We're bidding for the framework tender that the public canteens are putting out (universities, hospitals, town halls), and restaurants will buy the same machine through dealers. They're short of waiting staff. They want a serving robot that drives itself from kitchen to table, with a touch screen and three open levels for food: 10 kg on the lowest, 5 kg on each of the two above. Every level should take a 280 mm plate and a carafe 180 mm tall. Plan on 4,000 a year.

It runs at up to 0.8 m/s, over 5 mm door strips and up 5 degree ramps, and has to turn on the spot in a 550 mm aisle. Keep it under 1.25 m, so people can see over it, and under 38 kg, so two can carry it. It must last an 11 hour day on one charge, at 35 W on average. The canteens already own the docks: 29.4 V, 4.5 A, two spring contacts on the centre line, 70 and 98 mm above the floor. The tender asks for an emergency stop to IEC 60204-1 within reach of someone at the food, and the robot must stop if its front touches anybody. A 0.2 litre glass knocked over on any level mustn't get into the electronics. One person must be able to push a stopped or flat robot away, and a caretaker must be able to change the battery with hand tools, without taking the covers off.

Tenders go by price, so it has to leave us for 1,900 euros or less. We have our own assembly hall, machining, welding, lasers and press brakes, and a board line. Around us are moulders, foundries, a stamping shop, extruders, turners, rubber and foam people, platers, a tube bender and a thermoformer.

**Design reasoning**

**What the aisle and the ramp ask for**

Turning on the spot in 550 mm fixes the plan. The drive wheels go on the cross axis through the middle, and no corner may lie more than 275 from that centre. I draw a rounded body 384 wide and 469 long over the bumper and the upper tray. The furthest points turn out to be the lower corners of the screen head, at about 252, so it sweeps about 505.

I take 34 kg for the robot and 20 kg of food. Starting up a 5 degree ramp at 0.5 m/s² takes 46 N for the slope, 11 N for rolling (2 %) and 27 N for acceleration: 84 N, or 2.9 N m at each 140 mm wheel. A 5.5 inch hub motor gives 3.5 N m rated and 8 peak, and 0.8 m/s is only 109 rpm. It brings its own bearings and tyre and needs no reducer. A gearmotor with a separate wheel and bearings does the same with more pieces, which the price doesn't allow.

**Six wheels on one floor**

A tall robot with food shouldn't rock on its drive springs, so the body stands on four bought 50 mm casters. If the drive wheels were fixed as well, they would hang in the air at the foot of a ramp. The casters touch 128 ahead of the axle and 174 behind it, so the gap there is 128 × 174 / 302 × tan 5° = about 6.4 mm. Each motor therefore sits on a die-cast arm that swings 5 degrees down and 6 up about a pin 80 ahead of the axle. That is 7 mm of droop and 8 of rise, ended by rubber buffers.

The spring pushes with 30 N, 124 behind the pin, which makes 46 N at the wheel. With 26 N of motor and the arm's own weight, each tyre carries about 80 N empty and 88 N laden. Because the pin lies ahead of the axle and 50 above the floor, 42 N of forward thrust adds up to 42 × 50 / 80 = 26 N to that. The body rises a little on its springs, which leaves an estimated 107 N when laden. Reversing and braking lighten the tyres instead, so the robot should do both gently. At the ramp's foot, droop costs 6.4 × 5 N/mm = 32 N, and the tyres then need a friction of 0.5 to 0.6.

The tyre runs 50 outboard of the arm. At 107 N that twists the arm with 5.4 N m, or about 210 N on each of two plain bushes 26 apart. Over 10 × 5 mm this is 4 MPa, or under 6 with the thrust and the direct load, so ball bearings would be wasted here. An oil damper stands on each arm.

**One spine, three open sides**

Posts at the corners would carry the trays with less bending, but they stand where hands and plates go. I put one spine at the front and cantilever both trays backward, which leaves the rear and both flanks open. The lowest level is the base's own deck.

Two 5 kg loads, 242 and 255 behind the spine's foot, make 24 N m. Two extruded 6063 uprights of 20 × 30 × 2.5 take it at about 7 MPa, so play matters more than strength. Each tray hangs on a folded 2.5 mm steel frame inside its shells, since plastic under constant load would creep. Flanged, threaded sleeves are pressed into the brackets and serve as dowel and nut in one. In the reamed holes they have 0.12 of play, and over a 50 mm pitch that lets a tray's rear edge start about 1.0 mm off level, and the same play at the spine's foot adds some 0.6. Two webs inside the upright take the squeeze of the M5 screws.

**The low, heavy base**

The dock's 29.4 V means seven lithium cells in series. Eleven hours at 35 W is 385 Wh; a 20.8 Ah pack holds 539. It lies between the wheels, where its 3.4 kg steadies the robot, and comes out downward through a hatch with four screws. Its lead has a loop, so that it unplugs outside.

The floor is an A380 die casting, 4 thick. It forms the caster domes, battery well, the seats of the lower suspension buffers and the bumper fence in one shot, where a sheet floor would need a bracket for each. Five posts carry a 5 mm steel plate with the computer, motor driver and power board, and four spacers on it carry the deck.

The price also decides the sheet-metal tooling. Most blanks used twice or more (cross beams, tray frames, pivot and damper brackets, straps) get a die; the single head bracket, hatch and sensor plate stay on our laser and brake.

**Covers that shed soup**

The hard covers are injection moulded ABS, flame-retardant round the base and most of the spine, with 1 degree of draft. Base and spine walls are 3 mm. Tongues or laps back the main seams. The deck has a dish 4 deep that holds a quarter of a litre. Each tray has a raised rim, and a wall 11 above its floor where the spine passes through; a rubber lip bridges the gap to the spine. A foam cord seals the deck against the spine's foot and leads water to the flanks.

**Seeing and stopping**

A laser scanner looks out of a slot about 160 above the floor. The slot's rear wall falls back by 17 degrees on each side, so the scanner sees past its own flanks. It can't see table tops or feet, so two stereo cameras sit below it and one high on the spine.

The stop button hangs under the head's overhang, about 1.05 m up, facing whoever stands at the trays. Either of its two contacts takes away the driver's enable, so the robot brakes at once; after 0.9 s relays cut the drive power (stop category 1). From 0.8 m/s, braking at 1.2 m/s² takes 0.27 m. The driver is set to brake no harder, or the empty robot's rear casters lift. Down a 5 degree ramp the slope alone uses up 0.86 of that. The inertial unit feels a slope only once the robot is on it, and slowing from 0.8 to 0.25 m/s at the 0.3 m/s² that is safe there would take 1.8 s, twice what the relays allow. So ramps must be marked on the navigation computer's map when the robot is set up. Before one leads down, the computer slows the robot to 0.25 m/s while still on the level and sets the driver to brake at 0.3 m/s², and it holds both to the foot. A stop on the ramp then takes 0.83 s, just before the relays drop. With the slope that makes 1.16 of the 1.2, so it is to be tested on a ramp, empty. Without drive power, relays short the windings as a brake. A switch under the rear rubber cover opens that short without needing any power.

**Cables and assembly**

Power runs up one side of the spine and data up the other, tied to each cross beam, with a branch into each tray. Motor leads have slack for the swing. Casters, arms, straps and sensors go on the chassis first, then the posts and plate, motors, electronics and finished spine. The main harnesses are fitted before the battery and most covers go on. Head, deck and trays follow, and the bumper and the rear rubber cover come last. A tray comes off by its own screws, with the spine left standing.

**Against the brief**

The changes called for below aren't in the model that follows yet, and they hold up its release. Aisle, height, mass and running time have to be worked out again with them.

- Payload 10 + 5 + 5 kg: the uprights carry it by calculation: about 12 MPa with both tray loads at the rear edges, where 6063-T6 yields at some 170. The strength of deck and tray frames has to be worked out. How far deck and trays sag with the load at an edge is to be tested.
- 280 mm plate: met on all levels; the narrowest, the deck, is 296 wide inside its rounded edge.
- 180 mm carafe: met on the deck and lower tray (189 at the tightest). Missed on the upper tray within about 100 mm of the spine, where the cover curves back under the head. Both trays must come down, for which the deck has 253 − 180 = 73 to spare; how far the head must rise too is to be worked out.
- 0.8 m/s and 5 degree ramp: met on torque. Wet tiles may not give the friction needed at a ramp's foot, so stronger wheel springs or gentler starts must be worked out. Grip on wet tiles is to be tested, as are the 5 mm strips, also from rest, where a caster needs a push of 0.75 of its load.
- Aisle: met, 505 in 550. Height: met, about 1,110 mm of 1,250. Mass: met, 34 kg of 38.
- 11 hours: met at 35 W, with 71 % of the pack. The electronics alone are rated at 28.5 W, so the average itself is to be tested.
- Driving itself, touch screen: the hardware for both is in the model; finding the way to a table is to be tested.
- Dock: met, bars at 70 and 98. The upper one is drawn as plus, which the buyer has yet to confirm.
- Emergency stop: in reach; the timing is to be tested. The standard wants yellow behind the red button, where the throat is black, so a yellow ground must be added.
- Touch stop: to be tested at the bumper, and missed for anyone who touches only the front above it, since it ends 103 above the floor. The bumper has only about 5 mm of stroke, enough for some 0.11 m/s at that braking, and for half that at the 0.3 m/s² allowed downhill. Scanner and cameras must slow the robot first. Switching edges must also cover the spine front, the trays' front edges and the head's lower rim; what stroke they and the bumper need near people has to be worked out.
- Spilled glass: the deck holds 0.25 litre and a tray about 0.35, at rest and level. Braking at 1.2 m/s² tilts the liquid by 7 degrees, some 40 mm over a tray's length, so it runs over the rims. Where it then goes has to be worked out. To be tested on the move.
- Pushing it away: about 7 N at 2 % rolling resistance, met on level floor, once the winding short is opened and the hub brakes called for below are released.
- Battery: met on tools and covers, but the robot has to be laid down; how one caretaker does that with 34 kg is open and must be worked out.
- 1,900 euros: not costed. Pieces, assembly and tooling at 4,000 a year must be priced before release. Hub motors, plain bushes, one floor casting and few blanking dies serve it.

Three weak spots can't stay. Nothing holds the robot still on a ramp without power: laden, it creeps down 5 degrees at an estimated 0.15 m/s. Each hub needs a spring-applied brake of over 46 × 0.07 / 2 = 1.6 N m, with one hand release for both that is in reach with the covers on and stays open; this costs room, weight, money and current. If power fails on the move, stored charge must let the driver brake first and hold off these brakes and the winding short for the same 0.9 s: the brakes would slow the empty robot at over 46 / 34 = 1.35 m/s², the short as hard as the tyres grip, and above 1.2 its rear casters lift. A push of an estimated 33 N at the screen unloads the front ones. Feet low ahead of and behind the casters must catch it before it falls, yet clear the door strips and the foot of a ramp; their reach, and any ballast, has to be worked out and tested.

design.py (build123d, millimetres) builds the pieces and their assembly, and ends with product, the parts list, where each made piece names the folder of its shop programs. Its other words: bodies: what moves as one, the first standing still; joins: how the copies of a body hold; joints: a tree, each at 0 in the pose drawn; holds_by: the pair that keeps a setting, or hand, or load; loose: taken away before the rest moves; stops: copies that meet at the end of a range; loops: pins that close a linkage; rolls: how it runs on the floor; springs: their two ends; order: each copy with the way it comes from, and how far; show: about six seconds of the product at work; along: threaded on before the wire is fixed; carries: the load of its use; yearly: how many are made in a year; spec: the ratings, loads, sizes and flows of such a product; drives: what moves each axis; tools: tool points with their payload; harnesses: wires and cables with their ends, holds and runs, cut to length. Part 1 of 4:

FILE: design.py
"""Restaurant serving robot: a two-wheel base, one spine, two trays and a screen head. +y is forward."""

import math
from bisect import bisect
from functools import cache
from itertools import accumulate

from build123d import *


CUT, KEEP = Mode.SUBTRACT, Mode.INTERSECT
ON_FLOOR = (Align.CENTER, Align.CENTER, Align.MIN)
UP, DOWN, FORE, AFT, RIGHT, LEFT = (0, 0, 1), (0, 0, -1), (0, 1, 0), (0, -1, 0), (1, 0, 0), (-1, 0, 0)
SIDES = (-1, 1)


def pairs(*spots):
    """Each spot on the left and on the right."""
    return [(side * x, *rest) for x, *rest in spots for side in SIDES]


# Mouldings and sheet
WALL, DRAFT, GAP, BOND = 3, 1, 0.5, 0.1
SLOPE = math.tan(math.radians(DRAFT))
BOSS_D, PILOT_D, PASS_D, WELL_D, WELL_FLOOR = 7.5, 2.8, 4.3, 8, 2.5  # for ST3.5 screws
SMALL_BOSS_D, SMALL_PILOT_D = 5, 1.75  # for ST2.2 screws
LIP, LIP_H, LAP, LAP_GAP = 1.2, 2.5, 6, 0.2  # tongues and laps at the covers' seams
SHEET = 2.5
CLEAR = {3: 3.4, 4: 4.5, 5: 5.5, 6: 6.6}  # ISO 273 medium

# Base
HALF_W, REAR_Y, FRONT_Y, REAR_N, FRONT_N = 192, -234, 230, 2.8, 2.5
HEM_Z, BELT_Z, DECK_Z, SPLIT_Y = 62, 236, 257, 110
DOOR_Z, DOOR_GAP = 171, 2.5
DOOR_EDGE = [(-155, DOOR_Z, 20), (-105, 118, 40), (-98, HEM_Z - 5, 0)]
PORT_W, PORT_H, PORT_TAB = 112, 51, (26, 12)
BAR_W, BAR_H, BAR_RIM, BAR_T, BAR_Y, BAR_ZS, STUD_X = 94, 14, 1.5, 1.5, -229, (70, 98), 24
PANEL_Y, PANEL_T, PANEL_SCREWS, TOP_SCREW_Z = -219, 2.5, pairs((70, 155)), 221
SWITCH_AT, JACK_AT, PANEL_PROPS, M3_NUT_H, RING_T = (-22, 166), (22, 166), pairs((47, -202.4, 66)), 2.4, 0.8
RELEASE_AT, RELEASE_CUT = (0, 182.5), (22.2, 12.9)  # the freewheel switch and its panel cut-out
SLOT_Z, SLOT_TOP, SLOT_APEX, SLOT_END = 142, 175, 176, 116
BUMPER_TOP, BUMPER_T, BUMPER_GROOVE = 103, 7.5, (3, 1)
BUMPER_FACE = [(1.5, HEM_Z), (2.5, 66), (6.5, 73), (BUMPER_T, 78), (BUMPER_T, 84), (6.3, 91), (2.5, 99), (1.5, BUMPER_TOP)]  # ahead of the nose, height
BUMPER_HOLLOW = [(-1, 66.4), (1, 66.5), (5, 73.5), (6, 78.5), (3.4, 79.5), (3.4, 82.5), (6, 83.5), (4.8, 90.5), (1, 98.5), (-1, 98.6)]
EDGE_Z, EDGE_W = 81, 349  # the switching edge runs to both ends of the bumper
PANE_T, PANE_GAP, EYE_END_Y = 1.8, 0.3, 122.5
EYE = [(70, 119, 3), (165, 115, 6), (165, 133, 6), (70, 126, 3)]
NOSE_SCREWS, NOSE_SEAT_Y, NOSE_GATE = pairs((50, 92)), 218, (0, 228.5, 91)
SHELL_FEET, DOOR_FEET = pairs((155, 84), (155, -84)), pairs((142, -140))
SPEAKER_Z, GRILLE_PITCH = 200, 6
DECK_EDGE, DECK_DISH, DISH = 44, 4, (122, -176, 112, -20)  # the dish holds a quarter of a litre: half width, rear, front, widest y
SEAL_D, SEAL_SQUEEZE = 4, 0.5  # squeezed so far from each side

# Spine. Front: height, half width, centre y, nose y, fullness. Back: height, seam y, crown y.
SPINE_FRONT = [(170, 191, 0, 229, 2.5), (232, 192, 0, 230, 2.5), (252, 186, 13, 230, 2.5), (272, 169, 58, 230, 2.5), (303, 136, 119, 230, 2.55), (346, 114, 152, 230, 2.8),
               (440, 101, 164, 229, 3.3), (580, 94, 158, 224, 3.4), (735, 90, 150, 214, 3.4), (835, 90, 144, 206, 3.4), (930, 90, 132, 198, 3.6), (1030, 90, 96, 188, 4)]
SPINE_BACK = [(236.5, 137, 110), (252, 158, 123), (272, 174, 139), (303, 181, 153), (346, 183, 160), (420, 182, 160), (500, 178, 156), (580, 174, 152), (838, 160.5, 138.5)]
BACK_N, BACK_CUT = 3, 0.25
THROAT_SEAM = [(160.5, 838.5), (153, 985), (130, 1056), (-78, 1076)]  # Bezier points, y and z
THROAT_CROWN = [(138.5, 838.5), (131, 985), (90, 998), (-78, 1069)]
VISOR_W, VISOR_TIP, VISOR_MID, VISOR_N, VISOR_FOOT, VISOR_TOP, VISOR_EDGE, VISOR_FRONT = 91, -81, 5, 2.6, 985, 1096, 18, 72.5
TIE_Z, TIE_DOT = 836, 14
WING_SCREWS, CHIN_Y, CHIN_Z, TONGUE_ZS, THROAT_TONGUE, TONGUE_H = pairs((136, 158, 244)), 181, 948, (350, 834), (85.7, -130, 115), 4
TIE_WING = [(17, -9, 6), (67, -17, 8), (67, 17, 8), (17, 9, 6)]
CEILING_Y, CEILING_HOLE_D, CEILING_WINDOW_D, CEILING_WINDOW_T, VISOR_SCREWS = 24, 14, 30, 1, pairs((32, 55))

# Head, in its own frame: x across, y up the slope, z out of the screen
HEAD_TILT = 45
HEAD = Pos(0, 160, 1040) * Rot(-HEAD_TILT, 0, 0) * Rot(0, 0, 180)
HEAD_W, HEAD_L, HEAD_T, HEAD_N, BEZEL_T, HEAD_EDGE, HEAD_WALL = 300, 206, 34, 4.2, 10, 19, 2.5
GLASS_W, GLASS_L, GLASS_R, GLASS_T, LCD_W, LCD_L, LCD_T = 248, 172, 22, 1.5, 228, 148, 5.5
BEZEL_SCREWS, BEZEL_SEAT_Z, THROAT_SCREWS = pairs((62, 80.5), (42, -80.5)), -13, pairs((33, -25), (33, 35))
HEAD_SCREWS, HEAD_PEGS, PEG_D = pairs((33, 5)), pairs((33, -48)), 3.5
HEAD_PORT, HEAD_PORT_Y, PROCESSOR_Z, PROCESSOR_SCREWS = (46, 44), -20, -24, pairs((55, -50), (55, 16))
STOP_Y, STOP_Z, STOP_D, STOP_HOLE, STOP_TRAVEL = 154, -122, 36, 16.2, 4  # IEC 60947-5-1 panel hole
STOP_RECESS = (72, 41)  # room for a finger on each side, to twist the button free
TOP_CAMERA_Y, TOP_CAMERA_Z, THROAT_PLUG_Z = 84, -96.5, -91.5
CAMERA_PITCH, LENS_D, LENS_L = 28, 12, 10

# Trays, from the seam between top and belly. Belly: height, half width, rear y, front y, widest y.
LEVELS, TRAY_DROP, PAD_T, TRAY_WALL = (580, 835), 6, 2, 2.5
TRAY_W, TRAY_REAR, TRAY_FRONT, TRAY_MID, TRAY_NS, COLLAR = 191.5, -221, 190, -40, (2.8, 2.6), 8
TRAY_RIM = [(0, 0, 0), (0.8, 4, 0.4), (3, 7.5, 0.85), (7, 9, 1), (11.5, 7.8, 0.85), (16.5, 5.3, 0.35), (22, 4, 0)]  # inset, height, share of the collar
TRAY_GROOVE = [(2.4, -1, 0), (3.2, 3, 0.35), (4.8, 5.6, 0.78), (7, 6.5, 0.92), (10.3, 5.5, 0.78), (15.3, 3, 0.3), (21.5, 1.5, 0)]
BELLY = [(0, 191.5, -221, 190, -40), (-6, 190, -219.5, 189.5, -40), (-12, 185, -214, 189, -39), (-18, 174, -197, 188, -33), (-24, 157, -155, 187, -10),
         (-30, 133, -80, 186, 35), (-36, 100, -5, 185, 85), (-42, 74, 42, 184, 115), (-50, 63, 68, 183, 128), (-60, 56, 92, 181, 138)]
LIGHT_W, LIGHT_INSET = 212, 10
LIGHT_BOARD, LIGHT_BOARD_AT, LIGHT_SCREW_X, LIGHT_HOLE_D = (190, 16), (0, -190, -4), 55, 2.7
TRAY_SCREWS, BELLY_SCREWS = pairs((32, -115), (32, 70)), pairs((95, -160), (150, -40), (110, 105))
TRAY_SEAT, TRAY_CAMERA_AT, NOTCH_GAP, SPILL_WALL_Z, TRAY_LIP_H = -7, (0, -45, -21), 0.8, 15, 2
SEAL_GAP, SEAL_FOOT, SEAL_RISE = 3.5, 7, 2.5  # the lip seal between a tray's spill wall and the spine
FRAME_WINDOW_W, FRAME_WINDOW_R, TRUNK_WINDOW = 60, 8, (168, 36)  # the last: middle and length along y
TRAY_WINDOW = (101, -53, 2)  # width, bottom, top

# Chassis and running gear
FLOOR_Z, FLOOR_T, CAST_DRAFT, CAST_FILLET, BOSS_LID, FOOT_LID, GATE_LAND_Y = 28, 4, 2, 1.5, 6.5, 3, -226.5
WHEEL_D, WHEEL_W, WHEEL_X, RIM_D, AXLE_D, AXLE_FLAT, AXLE_L = 140, 42, 146, 110, 15, 6.5, 68
AXLE_Z = WHEEL_D / 2
ARM_X, ARM_W, ARM_LOW, ARM_HIGH, ARM_WALL, ARM_EYE_W, ARM_NOSE, ARM_KNEE_Y = 96, 32, -5, 26, 4, 31, 12, 28
SADDLE_RIB_X, SADDLE_RIB_Y, SADDLE_RIB_T = 6.5, 15, 2.4
# The body stands on four sprung casters. Each drive wheel trails on a sprung and damped arm, so that thrust presses its tyre down: 80 N empty, 88 N laden,
# 107 N when starting up a 5 degree ramp. It follows a hollow of 7 mm and a hump of 8; the foot of that ramp makes 6.4
PIVOT_Y, PIVOT_Z, PIN_D, BUSH_D, DROOP, BUMP = 80, 50, 10, 12, 5, 6
PIVOT_RISE, LUG_IN, LUG_R = PIVOT_Z - AXLE_Z, 16.7, 11
LUG_OUT = LUG_IN + SHEET
BRACKET_SCREW_YS, CLINCH_HOLE = (36, 58), 8.7
PIN_PLAY, PIN_FLOAT, PIN_TIP = 0.04, 0.4, 3.7
PIVOT_PIN = dict(d=PIN_D, grip=2 * LUG_OUT, head=(14, 2), groove=(8, 1.05))  # for DIN 6799 8
DAMPER_PIN = dict(d=6, grip=2 * LUG_IN, head=(10, 2), groove=(5, 0.75))  # for DIN 6799 5
DAMPER_Y, DAMPER_LOW, DAMPER_TOP, DAMPER_SCREW_Y = 42, 73, 162, 14
CAP_SCREW_Y, CAP_W, CAP_L, CAP_T, CAP_THREAD_L, ARM_EYE_L, BUSH_LEAD_IN, BUSH_PRESS = 14, 25, 46, 10, 16, 16, 0.3, 0.06
LEAD_IN, TAP_DEPTH, DRILL_DEPTH, FOAM_SQUEEZE = 0.5, 14, 18, 1
SPRING_Y, SPRING_D, SPRING_WIRE, SPRING_COILS, SPRING_FREE = -44, 21, 2.2, 17, 121  # 30 N and 2.1 N/mm, which is 46 N and 5 N/mm at the wheel
BUFFER_Z, BUFFER_H, GUIDE_D, GUIDE_L, SPIGOT_D, SPIGOT_RISE = 49.7, 4, 12, 81, 15.5, 8
FRONT_CASTER, REAR_CASTER = (70, 146), (65, -156)
CASTERS = pairs(FRONT_CASTER, REAR_CASTER)
CASTER_H, CASTER_D, CASTER_TRAIL, CASTER_HOLES, CASTER_BOSS_H, DOME_D = 80, 50, 18, 38, 7, 90
FORK_Z, LINK_PIVOT, LINK_TOP, LINK_SWING = CASTER_H - 11, (13, 33), 53.5, 9  # the caster's wheel rides on a link, 5 mm against its spring
FENCE_TOP, FENCE_END_Y, NOSE_LUG = 84, 122, (14, 6.5, 99)  # the lug: width, thickness, top
BATTERY, FOAM_T, STRAP_T, STRAP_YS, STRAP_X, CRADLE_Z = (80, 195, 105), 3, 1.5, (-44, 44), 58, 46
HATCH, HATCH_SCREWS = (136, 209), pairs((STRAP_X, -66), (STRAP_X, 66))
POSTS, POST_D = [*pairs((132, 100), (130, -108)), (0, 120)], 16
SENSOR_Z, SENSOR_SCREWS, SCANNER_Y, SCANNER_HOLES = 110, pairs((FRONT_CASTER[0], 112), (FRONT_CASTER[0], 168)), 180, 44
STEREO, STEREO_HOLES, STEREO_AT, STEREO_TURN = (90, 20, 25), 44, (112, 168), 42

# Frame
PLATE_Z, PLATE_T, SPACER_L = 176, 5, 50
PLATE_TOP = PLATE_Z + PLATE_T
UPRIGHT, UPRIGHT_X, UPRIGHT_Y, UPRIGHT_L, LEAN = (20, 30, 2.5), 58, 202, 762, 3
INNER_X, OUTER_X = UPRIGHT_X - UPRIGHT[0] / 2, UPRIGHT_X + UPRIGHT[0] / 2
BEAM_ZS, BEAM_FACE, COVER_SCREW_X, BOLT_PITCH, TRAY_BOLT_PITCH, HEAD_BOLT_PITCH = (340, 465, 625, 720), 17, 27, 20, 50, 40
CHEEK_BOLT_ZS, CHEEK_SCREWS, HEAD_BOLT_Z, TRAY_BOLT_DROP, TAIL_Z = (198, 277), [(84, y) for y in (72, 130, 190)], 908, 46, 1070
COMPUTER, COMPUTER_Y, COMPUTER_SCREWS = (104, 84, 34), 60, pairs((58, 30), (58, -30))
DRIVER, DRIVER_Y, DRIVER_SCREWS = (130, 84, 31), -42, pairs((71, 35), (71, -35))
BOARD, BOARD_Y, BOARD_SCREWS, BOARD_HOLE_D, STANDOFF_L, PCB_T = (210, 84), -142, [(x, y) for y in (37, -37) for x in (-100, 0, 100)], 3.2, 12, 1.6
SPEAKER_X, SPEAKER_SCREW_Y = 170, 42
GROMMETS, GROMMET_D = pairs((112, 0), (125, -146), (30, 128)), 24
UPRIGHT_R, BOLT_CHAMBER, WASHER_T, STANDOFF_D, FLANGE_T, HIGH_STEREO_Y = 3, 8, 1.6, 4.2, 3, 198
DOWEL_D, DOWEL_L, DOWEL_SEAT, DOWEL_BORE, BEAM_BORE = 7.08, 12, 7, 7.2, 7.5  # flanged M5 sleeves, pressed into the brackets, are the spine's dowels and nuts
DOWEL_FLANGE, SPINE_WASHER = (12, 2), (15, 2)  # across, thick: 5.5 kN of preload bears with 75 MPa on the sheet and 42 MPa on the upright
TRUNK_X, HEAD_TIE_Y, TIE_MOUNT_H, TRAY_TIES = 11, 24, 5, [(-11, 110), (11, 110), (-29, -12), (-29, -95)]

# Sockets of bought units, in each unit's frame: plug, mouth, way out, row of pins
PLUGS = {"JST GH 4": (6.2, 4.2, 3), "JST GH 15": (20, 4.2, 3), "JST PH 2": (5.8, 4.5, 4.5), "JST PH 4": (9.8, 4.5, 4.5), "JST PH 7": (15.8, 4.5, 4.5), "JST XH 2": (7.3, 5.7, 5), "JST XH 4": (12.3, 5.7, 5), "XT60": (15.5, 8.2, 8), "MR30": (11.7, 5.5, 6)}
COMPUTER_SOCKETS = {
    **{name: ("JST GH 4", (x, COMPUTER[1] / 2, 25), FORE, RIGHT) for name, x in (("left", -32), ("head", 0), ("ceiling", 9), ("high", 18), ("scanner", 27), ("right", 36))},
    "supply": ("JST XH 4", (-COMPUTER[0] / 2, -20, 24), LEFT, FORE),
    "left speaker": ("JST PH 2", (-COMPUTER[0] / 2, -12, 12), LEFT, FORE),
    "right speaker": ("JST PH 2", (COMPUTER[0] / 2, -12, 12), RIGHT, FORE),
}
DRIVER_SOCKETS = {
    **{f"{name} phases": ("MR30", (side * DRIVER[0] / 2, 20, 22), (side, 0, 0), FORE) for name, side in (("left", -1), ("right", 1))},
    **{f"{name} sensors": ("JST PH 7", (side * DRIVER[0] / 2, 2, 22), (side, 0, 0), FORE) for name, side in (("left", -1), ("right", 1))},
    "supply": ("XT60", (DRIVER[0] / 2, -20, 20), RIGHT, FORE),
    "bus": ("JST PH 4", (-DRIVER[0] / 2, -22, 20), LEFT, FORE),
}
PROCESSOR_SOCKETS = {
    "supply": ("JST XH 2", (12, -29, -6), DOWN, RIGHT),
    **{name: ("JST GH 4", (x, y, -6), DOWN, RIGHT) for name, x, y in (("base", -13, -29), ("lower", -4, -29), ("upper", -8, -20), ("top", 0, -10))},
    "screen": ("JST GH 15", (0, -12, 4.6), FORE, RIGHT),
}
BATTERY_BLOCK, BATTERY_BLOCK_AT = (28, 33, 14), (22, -76.5)
BATTERY_SOCKETS = {name: (by, (BATTERY_BLOCK_AT[0] - BATTERY_BLOCK[0] / 2, y, BATTERY[2] + 7), LEFT, FORE) for name, by, y in (("power", "XT60", -82), ("sense", "JST PH 2", -66))}
SCREEN_SOCKETS = {"data": ("JST GH 15", (0, 54, -9.8), AFT, RIGHT)}
SCANNER_SOCKETS = {"data": ("JST GH 4", (18, -27, 14), AFT, RIGHT)}
STEREO_SOCKETS = {"data": ("JST GH 4", (0, -STEREO[1] / 2, 19), AFT, RIGHT)}
CAMERA_SOCKETS = {"data": ("JST GH 4", (0, 9, -4.4), FORE, RIGHT)}
ANTENNA_AT, ANTENNA, ANTENNA_SOCKET = (100, -10), (12, 45, 1.6), (46, -24, 2.8)


# Curves and bodies


def blend(rows, at):
    """The row at this value of the first column, on curves that never overshoot."""
    k = min(max(bisect([r[0] for r in rows], at) - 1, 0), len(rows) - 2)
    rate = lambda i, c: (rows[i + 1][c] - rows[i][c]) / (rows[i + 1][0] - rows[i][0])
    step = rows[k + 1][0] - rows[k][0]
    t, out = (at - rows[k][0]) / step, []
    for c in range(1, len(rows[0])):
        here = rate(k, c)
        p, q = (2 * here * r / (here + r) if here * r > 0 else 0 for r in (rate(max(k - 1, 0), c), rate(min(k + 1, len(rows) - 2), c)))
        out.append((1 + 2 * t) * (1 - t) ** 2 * rows[k][c] + t * (1 - t) ** 2 * step * p + t * t * (3 - 2 * t) * rows[k + 1][c] + t * t * (t - 1) * step * q)
    return out


def spaced(points, count):
    """So many points at even steps along a fine polyline."""
    run = [0, *accumulate(math.dist(a, b) for a, b in zip(points, points[1:]))]
    spots = [(bisect(run, s := run[-1] * k / (count - 1)) - 1, s) for k in range(1, count - 1)]
    return [points[0], *(tuple(u + (v - u) * (s - run[i]) / (run[i + 1] - run[i]) for u, v in zip(points[i], points[i + 1])) for i, s in spots), points[-1]]


def stations(rows, count):
    """Heights at which to section a table: close together where it changes fast."""
    fine = [rows[0][0] + (rows[-1][0] - rows[0][0]) * k / 400 for k in range(401)]
    return [p[0] for p in spaced([(z, *blend(rows, z)) for z in fine], count)]


def bezier(points, t):
    return tuple(sum(math.comb(3, k) * t**k * (1 - t) ** (3 - k) * p[c] for k, p in enumerate(points)) for c in (0, 1))


def full(u, n):
    """A unit superellipse's half width at height u."""
    return max(1 - abs(u) ** n, 0) ** (1 / n)


def arch(place, n, cut=0.0):
    """Half a superellipse; place(u, v) puts its unit points in space. cut leaves off its steepest part, for draft."""
    start = math.atan2(cut, full(cut, n))
    turns = [start + (math.pi - 2 * start) * k / 360 for k in range(361)]
    fine = [(math.cos(t) / (r := (abs(math.cos(t)) ** n + abs(math.sin(t)) ** n) ** (1 / n)), math.sin(t) / r) for t in turns]
    unit = lambda p: Vector(place(p[0] / fine[0][0], (p[1] - cut) / (1 - cut)))
    points = spaced(fine, 17)
    step = math.dist(*points[:2])
    ways = [(unit(b) - unit(a)) * (step / math.dist(a, b)) for a, b in (fine[:2], fine[-2:])]
    return Edge.make_spline([unit(p) for p in points], ways, parameters=list(range(17)), scale=False)


def bow(place, n, cut=0.0):
    """An arch closed by its chord."""
    edge = arch(place, n, cut)
    return Wire([edge, Edge.make_line(edge @ 1, edge @ 0)])


def oval(half, rear, front, mid, z, ns, lift=lambda y: 0):
    """A level ring of two arches, widest at y = mid."""
    point = lambda x, y: (x, y, z + lift(y))
    return Wire([arch(lambda u, v: point(half * u, mid + (front - mid) * v), ns[1]), arch(lambda u, v: point(-half * u, mid + (rear - mid) * v), ns[0])])


def quarter(start, end, count=7):
    """Inset and height, 0 to 1, along a rounded edge between two angles."""
    return [(1 - math.cos(a := math.radians(start + (end - start) * k / (count - 1))), math.sin(a)) for k in range(count)]


def rounding(count=7):
    """A rounded edge that starts with draft and meets its flat at a slight angle."""
    points = quarter(4, 82, count)
    return [tuple((p[c] - points[0][c]) / (points[-1][c] - points[0][c]) for c in (0, 1)) for p in points]


def outline(corners):
    """A face from corners (x, y) or (x, y, radius)."""
    if sum(a[0] * b[1] - a[1] * b[0] for a, b in zip(corners, [*corners[1:], corners[0]])) < 0:
        corners = corners[::-1]
    points, turns = [Vector(c[0], c[1]) for c in corners], []
    for k, here in enumerate(points):
        r = corners[k][2] if len(corners[k]) > 2 else 0
        a, b = (points[k - 1] - here).normalized(), (points[(k + 1) % len(points)] - here).normalized()
        half = math.acos(max(-1, min(1, a.dot(b)))) / 2
        turns.append([here + a * (r / math.tan(half)), here + (a + b).normalized() * (r / math.sin(half) - r), here + b * (r / math.tan(half))] if r else [here])
    edges = []
    for turn, following in zip(turns, [*turns[1:], turns[0]]):
        edges += [Edge.make_three_point_arc(*turn)] if len(turn) > 1 else []
        edges += [Edge.make_line(turn[-1], following[0])] if (turn[-1] - following[0]).length > 1e-6 else []
    return Face(Wire(edges))


def symmetric(corners):
    """A face from the corners of its right half."""
    return outline([*corners, *((-c[0], *c[1:]) for c in corners[::-1] if c[0])])


def strip(points, t):
    """The section of bent sheet whose one face runs through the points; the metal lies to the left, the inside radius is t."""
    ways = [(Vector(b) - Vector(a)).normalized() for a, b in zip(points, points[1:])]
    near, far = [], []
    for p, a, b in zip(points, [ways[0], *ways], [*ways, ways[-1]]):
        turn, q = a.cross(b).Z, Vector(p) + Vector(-a.Y - b.Y, a.X + b.X) * (t / (1 + a.dot(b)))
        radii = (0, 0) if abs(turn) < 1e-9 else (2 * t, t) if turn > 0 else (t, 2 * t)
        near.append((*p, radii[0]))
        far.append((q.X, q.Y, radii[1]))
    return outline(near + far[::-1])


def across(face, half=250):
    """A side view (y, z) drawn right across the robot."""
    return Solid.extrude(Plane.YZ.offset(-half) * face, (2 * half, 0, 0))


def facing(y):
    """The plane at y with x to the right and z up; its normal points aft."""
    return Plane.XZ.offset(-y)


def peg(at, way, d, length, draft=DRAFT):
    """A boss or core pin: d across at its tip, growing along way."""
    plane = Plane(Vector(at), z_dir=way)
    return Solid.make_cone(d / 2, d / 2 + length * math.tan(math.radians(draft)), length, plane) if draft else Solid.make_cylinder(d / 2, length, plane)


def bores(spots, way, d, length):
    return [peg(Vector(at) - Vector(way) * 0.2, way, d, length + 0.2, 0) for at in spots]


def pilots(spots, way, depth, d=PILOT_D):
    """Cored holes for thread-forming screws."""
    return [peg(Vector(at) - Vector(way) * 0.2, way, d, depth + 0.2, -DRAFT / 2) for at in spots]


def well_walls(spots, way, length):
    """Screw wells seen from inside a cover; each spot is the face that the well bears on."""
    return [peg(at, way, WELL_D + 4, length) for at in spots]


def well_holes(spots, way, length, d=PASS_D):
    return [peg(Vector(at) + Vector(way) * WELL_FLOOR, way, WELL_D, length).fuse(*bores([at], way, d, WELL_FLOOR + 1)) for at in spots]


def rib(a, b, tip_z, root_z, t, draft=DRAFT):
    """A drafted rib between two plan points, t thick at its tip."""
    a, b, grow = Vector(a), Vector(b), 2 * abs(root_z - tip_z) * math.tan(math.radians(draft))
    ring = lambda z, more: Plane((a + b) / 2 + Vector(0, 0, z), x_dir=b - a, z_dir=UP) * Wire.make_rect((b - a).length + more, t + more)
    return Solid.make_loft([ring(tip_z, 0), ring(root_z, grow)], True)


def base_ring(inset, z, taper=True):
    inset += (BELT_Z - z) * SLOPE * taper
    return oval(HALF_W - inset, REAR_Y + inset, FRONT_Y - inset, 0, z, (REAR_N, FRONT_N))


def base_y(x, z, inset=0.0):
    """Where the front of the base lies at x and z."""
    inset += (BELT_Z - z) * SLOPE
    return (FRONT_Y - inset) * full(x / (HALF_W - inset), FRONT_N)


def base_body(inset, low, high):
    return Solid.make_loft([base_ring(inset, low), base_ring(inset, high)], True)


def pan(*rings):
    """A body of the base's plan, straight between rings given as inset and height."""
    return Solid.make_loft([base_ring(inset, z, False) for inset, z in rings], True)


def deck_rings(wall):
    foot = BELT_Z + GAP - bool(wall)
    return [base_ring(wall + (DECK_EDGE - wall) * i, foot + (DECK_Z + DECK_DISH - wall - foot) * h, False) for i, h in rounding()]


def deck_body(wall=0.0):
    return Solid.make_loft(deck_rings(wall))


def split_y(z):
    """The joint between the base shell and the front pieces leans by the draft."""
    return SPLIT_Y - (BELT_Z - z) * SLOPE


def ahead_of_split(shift):
    return across(outline([(split_y(0) + shift, 0), (300, 0), (300, 300), (split_y(300) + shift, 300)]))


def door_zone(grow):
    edge = [(y + grow * a, z + grow * b, r and r + grow) for (y, z, r), (a, b) in zip(DOOR_EDGE, ((0.4, 1), (1, 0.4), (1, 0)))]
    return across(outline([(-260, HEM_Z - 5), (-260, DOOR_Z + grow), *edge]))


@cache
def front_body(wall=0.0):
    """The white front, from the scanner slot up to the head."""
    def ring(z):
        half, mid, nose, n = blend(SPINE_FRONT, z)
        mid -= wall
        return bow(lambda u, v: ((half - wall) * u, mid + (nose - wall - mid) * v, z), n)
    heights = stations(SPINE_FRONT, 40)
    return Solid.make_loft([ring(z) for z in (heights[0] - wall, *heights[1:-1], heights[-1] + wall)])


def seam_x(y, z, wall=0.0):
    half, mid, nose, n = blend(SPINE_FRONT, z)
    return (half - wall) * full((y - mid + wall) / (nose - mid), n)


def back_ring(z, wall=0.0, past=0.0):
    (seam, crown), (seam_2, crown_2) = blend(SPINE_BACK, z), blend(SPINE_BACK, z + 1)
    half = seam_x(seam, z)
    half -= wall * math.hypot(1, seam_x(seam_2, z + 1) - half)
    seam, crown = seam - GAP + past, crown + wall * math.hypot(1, crown_2 - crown)
    return bow(lambda u, v: (half * u, seam + (crown - seam) * v, z), BACK_N, BACK_CUT)


def back_body(wall=0.0):
    """The dark side of the spine, from the deck to the upper tray."""
    heights, over = stations([(z, 3 * seam, crown) for z, seam, crown in SPINE_BACK], 36), 0.5 * bool(wall)
    return Solid.make_loft([back_ring(z, wall, 3 * over) for z in (heights[0] - over, *heights[1:-1], heights[-1] + over)])


def throat_body(wall=0.0):
    """The dark side above the upper tray, curving back under the visor."""
    def row(t):
        y, z = bezier(THROAT_SEAM, t)
        inset = max(z - VISOR_FOOT, 75) * SLOPE + wall
        return t, y, z, 2 * (VISOR_W - inset) * full(min(y - VISOR_MID, 0) / (VISOR_MID - VISOR_TIP - inset), VISOR_N)

    def ring(t):
        seam, crown = Vector(0, *bezier(THROAT_SEAM, t)), Vector(0, *bezier(THROAT_CROWN, t))
        way, half = (crown - seam).normalized(), row(t)[3] / 2
        seam, crown = seam + way * (-1 if wall else GAP), crown - way * wall
        return bow(lambda u, v: seam + (crown - seam) * v + Vector(half * u, 0, 0), BACK_N, BACK_CUT)
    start, end = (-0.002, 0.995) if wall else (0, 1)
    return Solid.make_loft([ring(r[0]) for r in spaced([row(start + (end - start) * k / 2000) for k in range(2001)], 30)])


@cache
def behind_seam():
    """All that lies on the dark side of the spine's seam."""
    lower = [(blend(SPINE_BACK, z)[0], z) for z in stations([(z, 3 * seam) for z, seam, _ in SPINE_BACK], 50)]
    points = [Vector(p) for p in (*lower, *(bezier(THROAT_SEAM, k / 25) for k in range(1, 27)))]
    corners = [points[-1], Vector(-300, points[-1].Y), Vector(-300, 100), Vector(split_y(100) + GAP, 100), Vector(SPLIT_Y + GAP, BELT_Z), Vector(points[0].X - GAP, BELT_Z)]
    points[0] = corners[-1]
    return across(Face(Wire([Edge.make_spline(points), *(Edge.make_line(a, b) for a, b in zip(corners, corners[1:]))])))


def on_head(x, y, z):
    return tuple((HEAD * Pos(x, y, z)).position)


def head_side(*corners):
    """Corners (y, z) of the head's frame in the robot's side view."""
    return [on_head(0, y, z)[1:] for y, z in corners]


def visor_body(wall=0.0):
    def ring(inset, z):
        inset += wall + (z - VISOR_FOOT) * SLOPE
        half = VISOR_W - inset
        tip = arch(lambda u, v: (-half * u, VISOR_MID + (VISOR_TIP + inset - VISOR_MID) * v, z), VISOR_N)
        corners = [tip @ 1, Vector(half, 180, z), Vector(-half, 180, z), tip @ 0]
        return Wire([tip, *(Edge.make_line(a, b) for a, b in zip(corners, corners[1:]))])
    shoulder, r = VISOR_TOP - VISOR_EDGE, VISOR_EDGE - wall
    return Solid.make_loft([ring(0, VISOR_FOOT - wall), ring(0, shoulder)], True).fuse(Solid.make_loft([ring(r * i, shoulder + r * h) for i, h in rounding()]), glue=True)


def head_ring(inset, z):
    return oval(HEAD_W / 2 - inset, inset - HEAD_L / 2, HEAD_L / 2 - inset, 0, z, (HEAD_N, HEAD_N))


def tray_ring(inset, z, share=0.0):
    rise = lambda y: share * COLLAR * (t := min(max((y - 85) / 75, 0), 1)) ** 2 * (3 - 2 * t)
    return oval(TRAY_W - inset, TRAY_REAR + inset, TRAY_FRONT - inset, TRAY_MID, z, TRAY_NS, rise)


def tray_body(rows):
    return Solid.make_loft([tray_ring(*row) for row in spaced([blend([(i, *r) for i, r in enumerate(rows)], (len(rows) - 1) * k / 120) for k in range(121)], 19)])


@cache
def belly_body(wall=0.0):
    run = [0, *accumulate(math.dist(a[:2], b[:2]) for a, b in zip(BELLY, BELLY[1:]))]
    rows = [blend([(s, *r) for s, r in zip(run, BELLY)], run[-1] * k / 21) for k in range(22)]
    return Solid.make_loft([oval(half - wall, rear + wall, front - wall, mid, z + wall, TRAY_NS) for z, half, rear, front, mid in rows])


def bite(half, seam, crown, z):
    """A level ring round the spine's dark side, open toward the front."""
    edge = arch(lambda u, v: (half * u, seam + (crown - seam) * v, z), BACK_N, BACK_CUT)
    corners = [edge @ 1, Vector(-half - 4, seam + 60, z), Vector(half + 4, seam + 60, z), edge @ 0]
    return Wire([edge, *(Edge.make_line(a, b) for a, b in zip(corners, corners[1:]))])


def notch_ring(z, grow, drop=0):
    """Round the spine where it is as wide as so far below the lower tray."""
    (seam, crown), lean = blend(SPINE_BACK, LEVELS[0] - TRAY_DROP), z * math.tan(math.radians(LEAN))
    return bite(seam_x(seam, LEVELS[0] - drop) + grow + bool(drop) * (z + 70) * SLOPE * 0.7, seam - lean, crown - lean - grow, z)


def tray_notch(gap, drop=0):
    """The bite that the spine takes out of a tray."""
    return Solid.make_loft([notch_ring(z, gap, drop) for z in (-70, 30)], True)


def upright_y(z):
    return UPRIGHT_Y - (z - PLATE_TOP) * math.tan(math.radians(LEAN))


def beam_y(z):
    """The front face of the cross beam at this height."""
    return upright_y(z) + BEAM_FACE


def grown(corners, by):
    """A convex outline, anticlockwise, made larger all round."""
    out = []
    for before, (x, y, r), after in zip([corners[-1], *corners], corners, [*corners[1:], corners[0]]):
        a, b = (Vector(x, y) - Vector(before[:2])).normalized(), (Vector(after[:2]) - Vector(x, y)).normalized()
        q = Vector(x, y) + Vector(a.Y + b.Y, -a.X - b.X) * (by / (1 + a.dot(b)))
        out.append((q.X, q.Y, r + by))
    return out


def window_core(corners, side, grow, front, rear, z=0):
    """The drafted opening for a sensor window; it widens inward."""
    ring = lambda y: facing(y) * outline([(side * u, v + z, r) for u, v, r in grown(corners, grow + (front - y) * SLOPE)]).outer_wire()
    return Solid.make_loft([ring(front), ring(rear)], True)


def eye_core(side, grow=0.0):
    return window_core(EYE, side, grow, FRONT_Y, 100)


def tie_cores(grow=0.0):
    return [*(window_core(TIE_WING, side, grow, 212, 180, TIE_Z) for side in SIDES), peg((0, 212, TIE_Z), AFT, TIE_DOT + 2 * grow, 32)]


# Base covers


def skirt_wall(feet):
    """The white wall of the base, with a foot and a screw boss at each spot and a tongue that stands up inside the deck."""
    with BuildPart() as room:
        add(base_body(WALL, HEM_Z - 1, BELT_Z + LIP_H + 1))
        add([rib((x - math.copysign(7, x), y), (math.copysign(200, x), y), HEM_Z + WALL, HEM_Z - 2, 16) for x, y in feet], mode=CUT)
        add([peg((x, y, HEM_Z + 13), DOWN, BOSS_D, 12) for x, y in feet], mode=CUT)
        add([rib((x, y), (math.copysign(200, x), y), HEM_Z + 11, HEM_Z, 1.6) for x, y in feet], mode=CUT)
    with BuildPart() as wall:
        add(base_body(0, HEM_Z, BELT_Z))
        add(pan((WALL - LIP - 0.1, BELT_Z - 1), (WALL - LIP, BELT_Z + LIP_H)))
        add(room.part, mode=CUT)
        add(pilots([(x, y, HEM_Z) for x, y in feet], UP, 11), mode=CUT)
        with BuildSketch(facing(-200)):
            with Locations((0, DOOR_Z)):
                SlotOverall(PORT_W + 1, PORT_H + 1)
            with Locations((0, DOOR_Z - PORT_H / 2 + 2)):
                SlotOverall(PORT_TAB[0] + 3, PORT_TAB[1] + 3)
        extrude(amount=50, mode=CUT)
    return wall.part


def grille_pins(side, length=12):
    """Speaker holes in the flank"""
    return [peg((side * (HALF_W - 6), GRILLE_PITCH * i, SPEAKER_Z + GRILLE_PITCH * k), (side, 0, 0), 3, length, 0) for k in (-1, 0, 1) for i in range(abs(k) - 4, 5 - abs(k))]


def top_screw_pin(length=6):
    return peg((0, REAR_Y + 1.3, TOP_SCREW_Z), AFT, WELL_D, length, 0).fuse(peg((0, REAR_Y + 5, TOP_SCREW_Z), AFT, PASS_D, 5, 0))


@cache
def base_shell_blank():
    under = WALL + LAP_GAP
    with BuildPart() as door_lap:  # closes the door's seam from inside and backs its edge
        add(base_body(WALL - 1, HEM_Z, DOOR_Z + LAP))
        add(base_body(under + LIP, HEM_Z - 1, BELT_Z), mode=CUT)
        add(door_zone(DOOR_GAP / 2 + 2), mode=KEEP)
        add(door_zone(-DOOR_GAP / 2 - LAP), mode=CUT)
        add(rib((0, REAR_Y), (0, -200), HEM_Z - 1, DOOR_Z + LAP, PORT_W + 8), mode=CUT)
    with BuildPart() as front_lap:  # backs the ends of the nose and of the spine front
        add(base_body(WALL - 1, HEM_Z, SLOT_TOP + 15))
        add(base_body(under + GAP + LIP, HEM_Z - 1, BELT_Z), mode=CUT)
        add(ahead_of_split(-1.5), mode=KEEP)
        add(ahead_of_split(LAP), mode=CUT)
    with BuildPart() as shell:
        add([skirt_wall(SHELL_FEET), door_lap.part, front_lap.part])
        add(ahead_of_split(0).cut(base_body(under + GAP, HEM_Z - 2, BELT_Z - 2)), mode=CUT)
        add(door_zone(DOOR_GAP / 2).cut(base_body(under, HEM_Z - 2, BELT_Z - 2)), mode=CUT)
    return shell.part


def make_base_shell():
    with BuildPart() as shell:
        add(base_shell_blank())
        add([*grille_pins(-1), *grille_pins(1), top_screw_pin()], mode=CUT)
    return shell.part


def bar_window(z, length=20):
    """The opening round a contact bar."""
    return Solid.extrude(facing(-224) * symmetric([(BAR_W / 2 + 1, z - BAR_H / 2 - 1 - 6 * (z == BAR_ZS[0]), 3), (BAR_W / 2 + 1, z + BAR_H / 2 + 1, 3)]), (0, -length, 0))


@cache
def rear_door_blank():
    with BuildPart() as door:
        add(skirt_wall(DOOR_FEET))
        add(door_zone(-DOOR_GAP / 2), mode=KEEP)
    return door.part


def make_rear_door():
    with BuildPart() as door:
        add(rear_door_blank())
        add([bar_window(z) for z in BAR_ZS], mode=CUT)
    return door.part


def scanner_slot(grow):
    """The recess that the scanner looks through; its shelf falls toward the front."""
    with BuildPart() as slot:
        with BuildSketch(Plane.XY.offset(SLOT_Z - 10)):
            add(symmetric([(0, SLOT_APEX - grow), (HALF_W + 4, SLOT_END - grow), (HALF_W + 4, 250)]))
        extrude(amount=60)
        with BuildSketch(Plane((0, FRONT_Y, SLOT_Z - grow)).rotated((-1.5, 0, 0))):
            Rectangle(500, 400)
        extrude(amount=-30, mode=CUT)
    return slot.part


def make_nose():
    seats = [(x, NOSE_SEAT_Y, z) for x, z in NOSE_SCREWS]
    with BuildPart() as room:
        add(base_body(WALL, HEM_Z - 5, SLOT_TOP + 3))
        add(scanner_slot(WALL), mode=CUT)
        add(well_walls(seats, FORE, 20), mode=CUT)
    with BuildPart() as groove:  # along the bumper's upper edge
        add(base_body(-1, BUMPER_TOP + GAP, BUMPER_TOP + GAP + BUMPER_GROOVE[0]))
        add(base_body(BUMPER_GROOVE[1], HEM_Z, SLOT_Z), mode=CUT)
    with BuildPart() as nose:
        add(base_body(0, HEM_Z - 3, SLOT_TOP + 2))
        with BuildSketch(Plane.YZ):
            add(outline([(split_y(HEM_Z) + GAP, HEM_Z), (240, HEM_Z + 1.5), (240, SLOT_TOP - 2), (split_y(SLOT_TOP) + GAP, SLOT_TOP - GAP)]))
        extrude(amount=200, both=True, mode=KEEP)
        add(scanner_slot(0), mode=CUT)
        add(room.part, mode=CUT)
        with BuildSketch(Plane.XY.offset(SLOT_Z - 6)):  # notch for the scanner
            add(symmetric([(29.5, 150), (28, SCANNER_Y + 28.5, 27)]))
        extrude(amount=50, mode=CUT)
        add([eye_core(side) for side in SIDES], mode=CUT)
        add(groove.part, mode=CUT)
        add(well_holes(seats, FORE, 20, CLEAR[4]), mode=CUT)
        add(peg(NOSE_GATE, AFT, 6, 1.5, 20))  # gate pad under the bumper
        add(peg((0, FRONT_Y + 2, EDGE_Z), AFT, 11, 15), mode=CUT)  # bumper lead
    return nose.part


def make_right_eye_window():
    with BuildPart() as rebate:
        add(base_body(-2, 101, 149))
        add(base_body(WALL + BOND, 100, 150), mode=CUT)
        add(eye_core(1, -PANE_GAP), mode=CUT)
    with BuildPart() as pane:
        add(base_body(0, 103, 147))
        add(eye_core(1, 2.5), mode=KEEP)
        add(base_body(WALL + BOND + PANE_T, 102, 148), mode=CUT)
        add(rebate.part, mode=CUT)
        add(base_body(PANE_T, 104, 146) & eye_core(1, -PANE_GAP - PANE_T), mode=CUT)
        split(bisect_by=facing(EYE_END_Y), keep=Keep.BOTTOM)
    return pane.part


def make_left_eye_window():
    with BuildPart() as pane:
        add(make_right_eye_window())
        mirror(about=Plane.YZ, mode=Mode.REPLACE)
    return pane.part


def make_bumper():
    """A crown on two thin webs stands 5 ahead of the glued feet; a rib behind it presses the switching edge."""
    body = lambda steps: Solid.make_loft([base_ring(-out, z) for out, z in steps], True)
    with BuildPart() as hollow:  # takes the switching edge
        add(body(BUMPER_HOLLOW))
        Box(EDGE_W + 1, 2 * (FRONT_Y + BUMPER_T), BELT_Z, align=ON_FLOOR, mode=KEEP)
    with BuildPart() as bumper:
        add(body(BUMPER_FACE))
        add(ahead_of_split(3), mode=KEEP)
        add(base_body(-BOND, HEM_Z - 1, BUMPER_TOP + 1), mode=CUT)
        add(hollow.part, mode=CUT)
        add([peg((x, NOSE_SEAT_Y, z), FORE, 3.5, 25) for x, z in NOSE_SCREWS], mode=CUT)  # for the key to the nose's screws
    return bumper.part


def make_deck():
    seats = [(x, y, PLATE_TOP + SPACER_L) for x, y in POSTS[:4]]
    (half, rear, front, mid), top, under = DISH, DECK_Z + DECK_DISH, DECK_Z - WALL
    dish = lambda wall, z: Solid.make_loft([oval(half + grow, rear - grow, front + grow, mid, z + rise, (REAR_N, REAR_N)) for grow, rise in ((wall, 0), (wall + 6, 2 * DECK_DISH))], True)
    with BuildPart() as room:
        add(deck_body(WALL))
        add(dish(1.5, under), mode=CUT)
        add([rib((-152, y), (152, y), under - 15, top, 1.3) for y in (POSTS[2][1], -40, 30, POSTS[0][1])], mode=CUT)
        add([rib((x, -180 + abs(x) / 3), (x, 106), under - 14, top, 1.3) for x in (-131, -45, 45, 131)], mode=CUT)
        add([peg(at, UP, 18, 32) for at in seats], mode=CUT)
    with BuildPart() as deck:
        add(deck_body())
        add(room.part, mode=CUT)
        add(pan((WALL - LIP - LAP_GAP - 0.1, BELT_Z), (WALL - LIP - LAP_GAP, BELT_Z + LIP_H + LAP_GAP)), mode=CUT)  # laps over the shell's tongue
        add([peg(at, UP, 18, 10) for at in seats])
        add(dish(0, DECK_Z), mode=CUT)
        add(spine_foot_zone(), mode=CUT)
        add([peg((x, y, z + WALL), UP, 13, 32) for x, y, z in seats], mode=CUT)
        add(bores(seats, UP, CLEAR[6], 5), mode=CUT)
    return deck.part


def spine_foot_zone():
    """The spine's flared foot and all that lies ahead of it."""
    def ring(z):
        edge = back_ring(z, -GAP, -GAP).edges().filter_by(GeomType.BSPLINE)[0]
        a, b = edge @ 1, edge @ 0
        corners = [a, Vector(math.copysign(220, a.X), a.Y, z), Vector(math.copysign(220, a.X), 280, z), Vector(math.copysign(220, b.X), 280, z), Vector(math.copysign(220, b.X), b.Y, z), b]
        return Wire([edge, *(Edge.make_line(p, q) for p, q in zip(corners, corners[1:]))])
    return Solid.make_loft([ring(BELT_Z - 2 + 5 * k) for k in range(7)])


def make_rear_panel():
    """Carries the switch, the charger socket and the dock contacts behind the door."""
    front = PANEL_Y + PANEL_T
    boss_y = REAR_Y + WALL + (BELT_Z - TOP_SCREW_Z + BOSS_D / 2) * SLOPE
    with BuildPart() as panel:
        with BuildSketch(facing(front)):
            add(symmetric([(50, HEM_Z, 2), (50, 125, 10), (79, 143, 5), (79, 168, 5), (52, 202, 10), (12, 206, 5), (9, TOP_SCREW_Z + 8, 5)]))
        extrude(amount=PANEL_T)
        with BuildSketch(facing(PANEL_Y)):
            with Locations((0, DOOR_Z)):
                SlotOverall(PORT_W - 2, PORT_H - 2)
        extrude(amount=8, taper=DRAFT)
        with BuildSketch(facing(PANEL_Y - 8)):
            with Locations((0, DOOR_Z)):
                SlotOverall(PORT_W - 6, PORT_H - 6)
        extrude(amount=-8, taper=DRAFT, mode=CUT)
        with BuildSketch(facing(PANEL_Y)):
            with Locations([(0, z) for z in BAR_ZS]):
                RectangleRounded(BAR_W + 0.4, BAR_H + 0.4, 2.5)
        extrude(amount=PANEL_Y - BAR_Y, taper=DRAFT)
        with BuildSketch(facing(front)):  # the pads are cored between the studs
            with Locations([(0, z) for z in BAR_ZS]):
                RectangleRounded(2 * STUD_X - 9, BAR_H - 4.5, 2)
                with Locations(pairs((STUD_X + 12.5, 0))):
                    RectangleRounded(16, BAR_H - 4.5, 2)
        extrude(amount=PANEL_Y - BAR_Y, taper=DRAFT, mode=CUT)
        with BuildSketch(facing(PANEL_Y)):  # ribs that back the door
            with Locations([(x, 126) for x in (-28, 0, 28)]):
                Rectangle(1.8, 43)
        extrude(amount=8.5, taper=DRAFT)
        add([peg(at, AFT, 4, at[1] - front + 1) for at in PANEL_PROPS])  # pass the dock's thrust to the chassis
        add(peg((0, boss_y, TOP_SCREW_Z), FORE, BOSS_D, PANEL_Y - boss_y + 1))
        with BuildSketch(facing(front)):
            with Locations(PANEL_SCREWS):
                Circle(CLEAR[4] / 2)
            with Locations(SWITCH_AT):
                Rectangle(19.2, 12.9)  # KCD1 rocker cut-out
            with Locations(RELEASE_AT):
                Rectangle(*RELEASE_CUT)
            with Locations(JACK_AT):
                Circle(4.1)
        extrude(amount=PANEL_T, mode=CUT)
        add([peg((x, BAR_Y - 0.1, z), FORE, 3.2, 14) for z in BAR_ZS for x in (-STUD_X, STUD_X)], mode=CUT)
        add(pilots([(0, boss_y, TOP_SCREW_Z)], FORE, PANEL_Y - boss_y), mode=CUT)
    return panel.part


def make_port_cover():
    with BuildPart() as room:
        add(base_body(WALL, 130, 210))
        with BuildSketch(facing(PANEL_Y - 3)):  # lip, 1 larger than the panel's collar that it plugs into
            with Locations((0, DOOR_Z)):
                SlotOverall(PORT_W - 5, PORT_H - 5)
                SlotOverall(PORT_W - 11, PORT_H - 11, mode=CUT)
        extrude(amount=20, mode=CUT)
    with BuildPart() as cover:
        with BuildSketch(facing(PANEL_Y)):
            with Locations((0, DOOR_Z)):
                SlotOverall(PORT_W, PORT_H)
            with Locations((0, DOOR_Z - PORT_H / 2 + 2)):  # pull tab
                SlotOverall(*PORT_TAB)
        extrude(amount=20)
        add(base_body(-0.5, 135, 205), mode=KEEP)
        add(room.part, mode=CUT)
    return cover.part


# Spine covers


def cover_seats(shift=0.0, beams=(BEAM_ZS[0], BEAM_ZS[-1])):
    return [(side * COVER_SCREW_X, beam_y(z) + shift, z) for z in beams for side in SIDES]


def front_seats(shift=0.0):
    """Where the spine front is screwed to the frame by itself"""
    return cover_seats(shift, BEAM_ZS[1:-1]) + pairs((COVER_SCREW_X, CHIN_Y + shift, CHIN_Z))


def tongues(rows):
    """Left and right tongues that run inside the next cover. rows: the seam's point, the way across it, the tongue's x at the seam and at its tip, the depth of its root."""
    def section(seam, way, x, tip, depth):
        corners = ((tip, TONGUE_H - GAP), (tip - LIP, TONGUE_H - GAP), (tip - LIP - 0.04 * depth, -depth), (x + 1.2, -1.5), (x, -1.2))
        return Wire.make_polygon([Vector(u, *seam) + Vector(0, *way) * v for u, v in corners])
    right = Solid.make_loft([section(*row) for row in rows])
    return [right, right.mirror(Plane.YZ)]


@cache
def spine_front_blank():
    seats = cover_seats() + front_seats()
    with BuildPart() as room:
        add(front_body(WALL))
        add([peg(at, FORE, BOSS_D, 32) for at in seats + WING_SCREWS], mode=CUT)
    with BuildPart() as cover:
        add(front_body())
        add(room.part, mode=CUT)
        add(behind_seam(), mode=CUT)
        with BuildSketch(Plane.YZ):  # the head's seat and the scanner slot's brow
            add(outline(head_side((-130, -HEAD_T - GAP), (-10, -HEAD_T - GAP), (-10, -150), (150, -150), (150, 80), (-130, 80))))
            add(outline([(90, 150), (250, 150), (250, SLOT_TOP + 1.5), (90, SLOT_TOP - 0.2)]))
        extrude(amount=220, both=True, mode=CUT)
        add(tie_cores()[:2], mode=CUT)
        add([pilots([at], FORE, blend(SPINE_FRONT, at[2])[2] - WALL - 0.5 - at[1])[0] for at in seats] + pilots(WING_SCREWS, FORE, 20), mode=CUT)
    return cover.part


def make_spine_front():
    with BuildPart() as cover:
        add(spine_front_blank())
        add(bores([(0, FRONT_Y, TIE_Z)], AFT, TIE_DOT, 32), mode=CUT)
    return cover.part

def make_bow_tie_window():
    patch = lambda grow: Solid.extrude(facing(211 + grow) * symmetric([(70 + grow, TIE_Z + way * (20 + grow), 8) for way in SIDES]), (0, -28 - 2 * grow, 0))
    with BuildPart() as rebate:
        add(patch(0.5))
        add(front_body(WALL + BOND), mode=CUT)
        add(tie_cores(-PANE_GAP), mode=CUT)
    with BuildPart() as pane:
        add(patch(0))
        add(front_body(), mode=KEEP)
        add(front_body(WALL + BOND + PANE_T), mode=CUT)
        add(rebate.part, mode=CUT)
        add([core & front_body(PANE_T) for core in tie_cores(-PANE_GAP - PANE_T)], mode=CUT)
    return pane.part


def make_spine_back():
    (width, low, high), (first, last) = TRAY_WINDOW, TONGUE_ZS
    seams = [(blend(SPINE_BACK, z)[0], z) for z in range(first - 2, last + 5, 14)]
    laps = tongues([((y, z), (1, 0), seam_x(y - 1.2, z, WALL) - LAP_GAP, seam_x(y + TONGUE_H, z, WALL) - LAP_GAP, 7.5) for y, z in seams])
    inside = max(back_body(WALL / 2).faces(), key=lambda f: f.area)
    with BuildPart() as cover:
        add(back_body())
        add(back_body(WALL), mode=CUT)
        add([peg((x, y, z), AFT, WELL_D + 4, y - blend(SPINE_BACK, z)[1] - 1.7) for x, y, z in cover_seats(-SHEET)])
        add([max(Compound(list(well.split(inside, keep=Keep.ALL))).solids(), key=lambda s: s.center().Y) for well in well_walls(WING_SCREWS, AFT, 45)])
        add([lap & across(outline([(140, first - 1), (200, first + 1), (200, last - 1), (140, last + 1)])) for lap in laps])
        add(well_holes(cover_seats(-SHEET) + WING_SCREWS, AFT, 60), mode=CUT)
        for level, top in zip(LEVELS, (high, high + 20)):  # the tray frames pass through
            add(window_core([(-width / 2, low, 3), (width / 2, low, 3), (width / 2, top, 3), (-width / 2, top, 3)], 1, 0, 175, 130, level - TRAY_DROP), mode=CUT)
    return cover.part


def make_throat():
    """Drawn in the head's frame, along whose z it leaves the mould."""
    seats = [(x, y, -HEAD_T - SHEET) for x, y in THROAT_SCREWS]
    camera = [(side * CAMERA_PITCH / 2, TOP_CAMERA_Y, TOP_CAMERA_Z) for side in SIDES]
    body, room = (throat_body(wall).moved(HEAD.inverse()) for wall in (0, WALL))
    recess = lambda wall, depth: extrude(Pos(0, STOP_Y, STOP_Z + wall) * SlotOverall(*(v + 2 * wall for v in STOP_RECESS)), -depth, taper=-3)
    cup, hollow = recess(WALL, 32), recess(0, 40)
    tip, first, last = THROAT_TONGUE
    spans = [(bezier(THROAT_SEAM, k / 20), Vector(bezier(THROAT_SEAM, k / 20)) - Vector(bezier(THROAT_CROWN, k / 20))) for k in range(19)]
    laps = tongues([(seam, tuple(span.normalized())[:2], tip + 0.3, tip, 0.35 * span.length) for seam, span in spans])
    with BuildPart() as posts:
        add(well_walls(seats, DOWN, 70))
        add(cup)
    inside = max(throat_body(WALL / 2).moved(HEAD.inverse()).faces(), key=lambda f: f.area)
    with BuildPart() as throat:
        add(body)
        add(room, mode=CUT)
        add([max(Compound(list(post.split(inside, keep=Keep.ALL))).solids(), key=lambda s: s.center().Z) for post in posts.solids()])
        add([peg(at, DOWN, SMALL_BOSS_D, 8.5) for at in camera])
        add([lap.moved(HEAD.inverse()) & across(outline([(first - 5, -200), (first + 5, 0), (last - 5, 0), (last + 5, -200)])) for lap in laps])
        add(well_holes(seats, DOWN, 80), mode=CUT)
        add(hollow, mode=CUT)
        add(bores([(0, STOP_Y, STOP_Z)], UP, STOP_HOLE, 5), mode=CUT)
        add(peg((0, TOP_CAMERA_Y, TOP_CAMERA_Z), DOWN, LENS_D + 0.5, 20), mode=CUT)
        add(pilots(camera, DOWN, 6.5, SMALL_PILOT_D), mode=CUT)
    return throat.part


@cache
def visor_blank():
    seats = [(x, y, TAIL_Z) for x, y in VISOR_SCREWS]
    camera = [(side * CAMERA_PITCH / 2, CEILING_Y, VISOR_TOP - LENS_L - 1.5) for side in SIDES]
    seat_sum = sum(on_head(0, 0, -HEAD_T - GAP)[1:])
    brow = lambda y: [(y, seat_sum - y), (y - 1, VISOR_TOP + 5), (250, VISOR_TOP + 5)]
    with BuildPart() as room:
        add(visor_body(WALL))
        add(across(outline(brow(VISOR_FRONT - WALL))), mode=CUT)
        add([peg(at, UP, BOSS_D, 32) for at in seats] + [peg(at, UP, SMALL_BOSS_D, 12) for at in camera], mode=CUT)
    with BuildPart() as visor:
        add(visor_body())
        add(room.part, mode=CUT)
        add(across(outline([*head_side((-10 + GAP, -150), (-10 + GAP, -HEAD_T - GAP)), *brow(VISOR_FRONT), (250, 900)])), mode=CUT)
        add(behind_seam(), mode=CUT)
        with Locations((0, CEILING_Y, VISOR_TOP)):
            Hole(CEILING_WINDOW_D / 2 + 0.2, CEILING_WINDOW_T)
        add(pilots(seats, UP, VISOR_TOP - WALL - TAIL_Z) + pilots(camera, UP, 8.5, SMALL_PILOT_D), mode=CUT)
    return visor.part


def make_visor():
    with BuildPart() as visor:
        add(visor_blank())
        with Locations((0, CEILING_Y, VISOR_TOP)):
            Hole(CEILING_HOLE_D / 2, 5)
    return visor.part


def make_ceiling_window():
    with BuildPart() as pane:
        Cylinder(CEILING_WINDOW_D / 2, CEILING_WINDOW_T, align=ON_FLOOR)
    return pane.part


# Head


def head_spigot(gap):
    """The head back's tongue, or with a gap the bezel's rebate for it"""
    return Solid.make_loft([head_ring(HEAD_WALL - LIP + more - gap, z - BEZEL_T) for more, z in ((0.1, -1), (0.2, LIP_H - 0.7 + gap))], True)


def make_head_back():
    body = lambda wall: Solid.make_loft([head_ring(wall + (HEAD_EDGE - wall) * i, (top := LIP_H * bool(wall) - BEZEL_T) - (HEAD_T - wall + top) * h) for i, h in rounding()])
    mounts = [(x, y, 8.5 - HEAD_T) for x, y in HEAD_SCREWS + THROAT_SCREWS]
    rim = [(x, y, BEZEL_SEAT_Z) for x, y in BEZEL_SCREWS]
    board = [(x, y, PROCESSOR_Z) for x, y in PROCESSOR_SCREWS]
    with BuildPart() as back:
        add(body(0))
        add(head_spigot(0))
        add(body(HEAD_WALL), mode=CUT)
        add([peg((x, y, -HEAD_T - 4), UP, PEG_D - 0.3, 4.5, 2) for x, y in HEAD_PEGS])  # hold the head on its bracket for the screws
        add([peg(at, DOWN, BOSS_D, at[2] + HEAD_T - 1.5) for at in mounts + board] + well_walls(rim, DOWN, BEZEL_SEAT_Z + HEAD_T - 2))
        add(pilots([(x, y, -HEAD_T) for x, y, _ in mounts], UP, 10) + well_holes(rim, DOWN, 25) + pilots(board, DOWN, 8.4), mode=CUT)
        with BuildSketch(Plane.XY.offset(-HEAD_T)):  # cable port and room for the ties
            with Locations((0, HEAD_PORT_Y)):
                RectangleRounded(*HEAD_PORT, 5)
            with Locations((0, HEAD_TIE_Y)):
                RectangleRounded(HEAD_PORT[0], 14, 5)
        extrude(amount=HEAD_WALL, mode=CUT)
    return back.part


def make_bezel():
    body = lambda wall: Solid.make_loft([head_ring(wall + (6 - wall) * i, (foot := -BEZEL_T - bool(wall)) - (foot + wall) * h) for i, h in rounding()])
    seats = [(x, y, BEZEL_SEAT_Z) for x, y in BEZEL_SCREWS]
    with BuildPart() as bezel:
        add(body(0))
        add(body(HEAD_WALL), mode=CUT)
        add(head_spigot(LAP_GAP), mode=CUT)
        with BuildSketch(Plane.XY.offset(-HEAD_WALL)):  # ledge under the glass
            RectangleRounded(GLASS_W + 5, GLASS_L + 5, GLASS_R + 2.5)
        extrude(amount=-GLASS_T)
        add([peg(at, UP, BOSS_D, 10) for at in seats])
        with BuildSketch():
            RectangleRounded(GLASS_W + 1, GLASS_L + 1, GLASS_R + 0.5)
        extrude(amount=-GLASS_T - BOND, mode=CUT)
        with BuildSketch():
            RectangleRounded(LCD_W + 2, LCD_L + 2, 2)
        extrude(amount=-BEZEL_T, mode=CUT)
        add(pilots(seats, UP, 9), mode=CUT)
    return bezel.part


# Trays


def light_screws():
    return [(side * LIGHT_SCREW_X, *LIGHT_BOARD_AT[1:]) for side in SIDES]


def tray_camera_screws():
    return [(side * CAMERA_PITCH / 2, *TRAY_CAMERA_AT[1:]) for side in SIDES]


def tray_spigot(gap):
    """The belly's tongue, or with a gap the rebate with which the top laps over it"""
    return Solid.make_loft([tray_ring(LIP + LAP_GAP + more - gap, z) for more, z in ((0, -1), (0.1, TRAY_LIP_H + gap))], True)
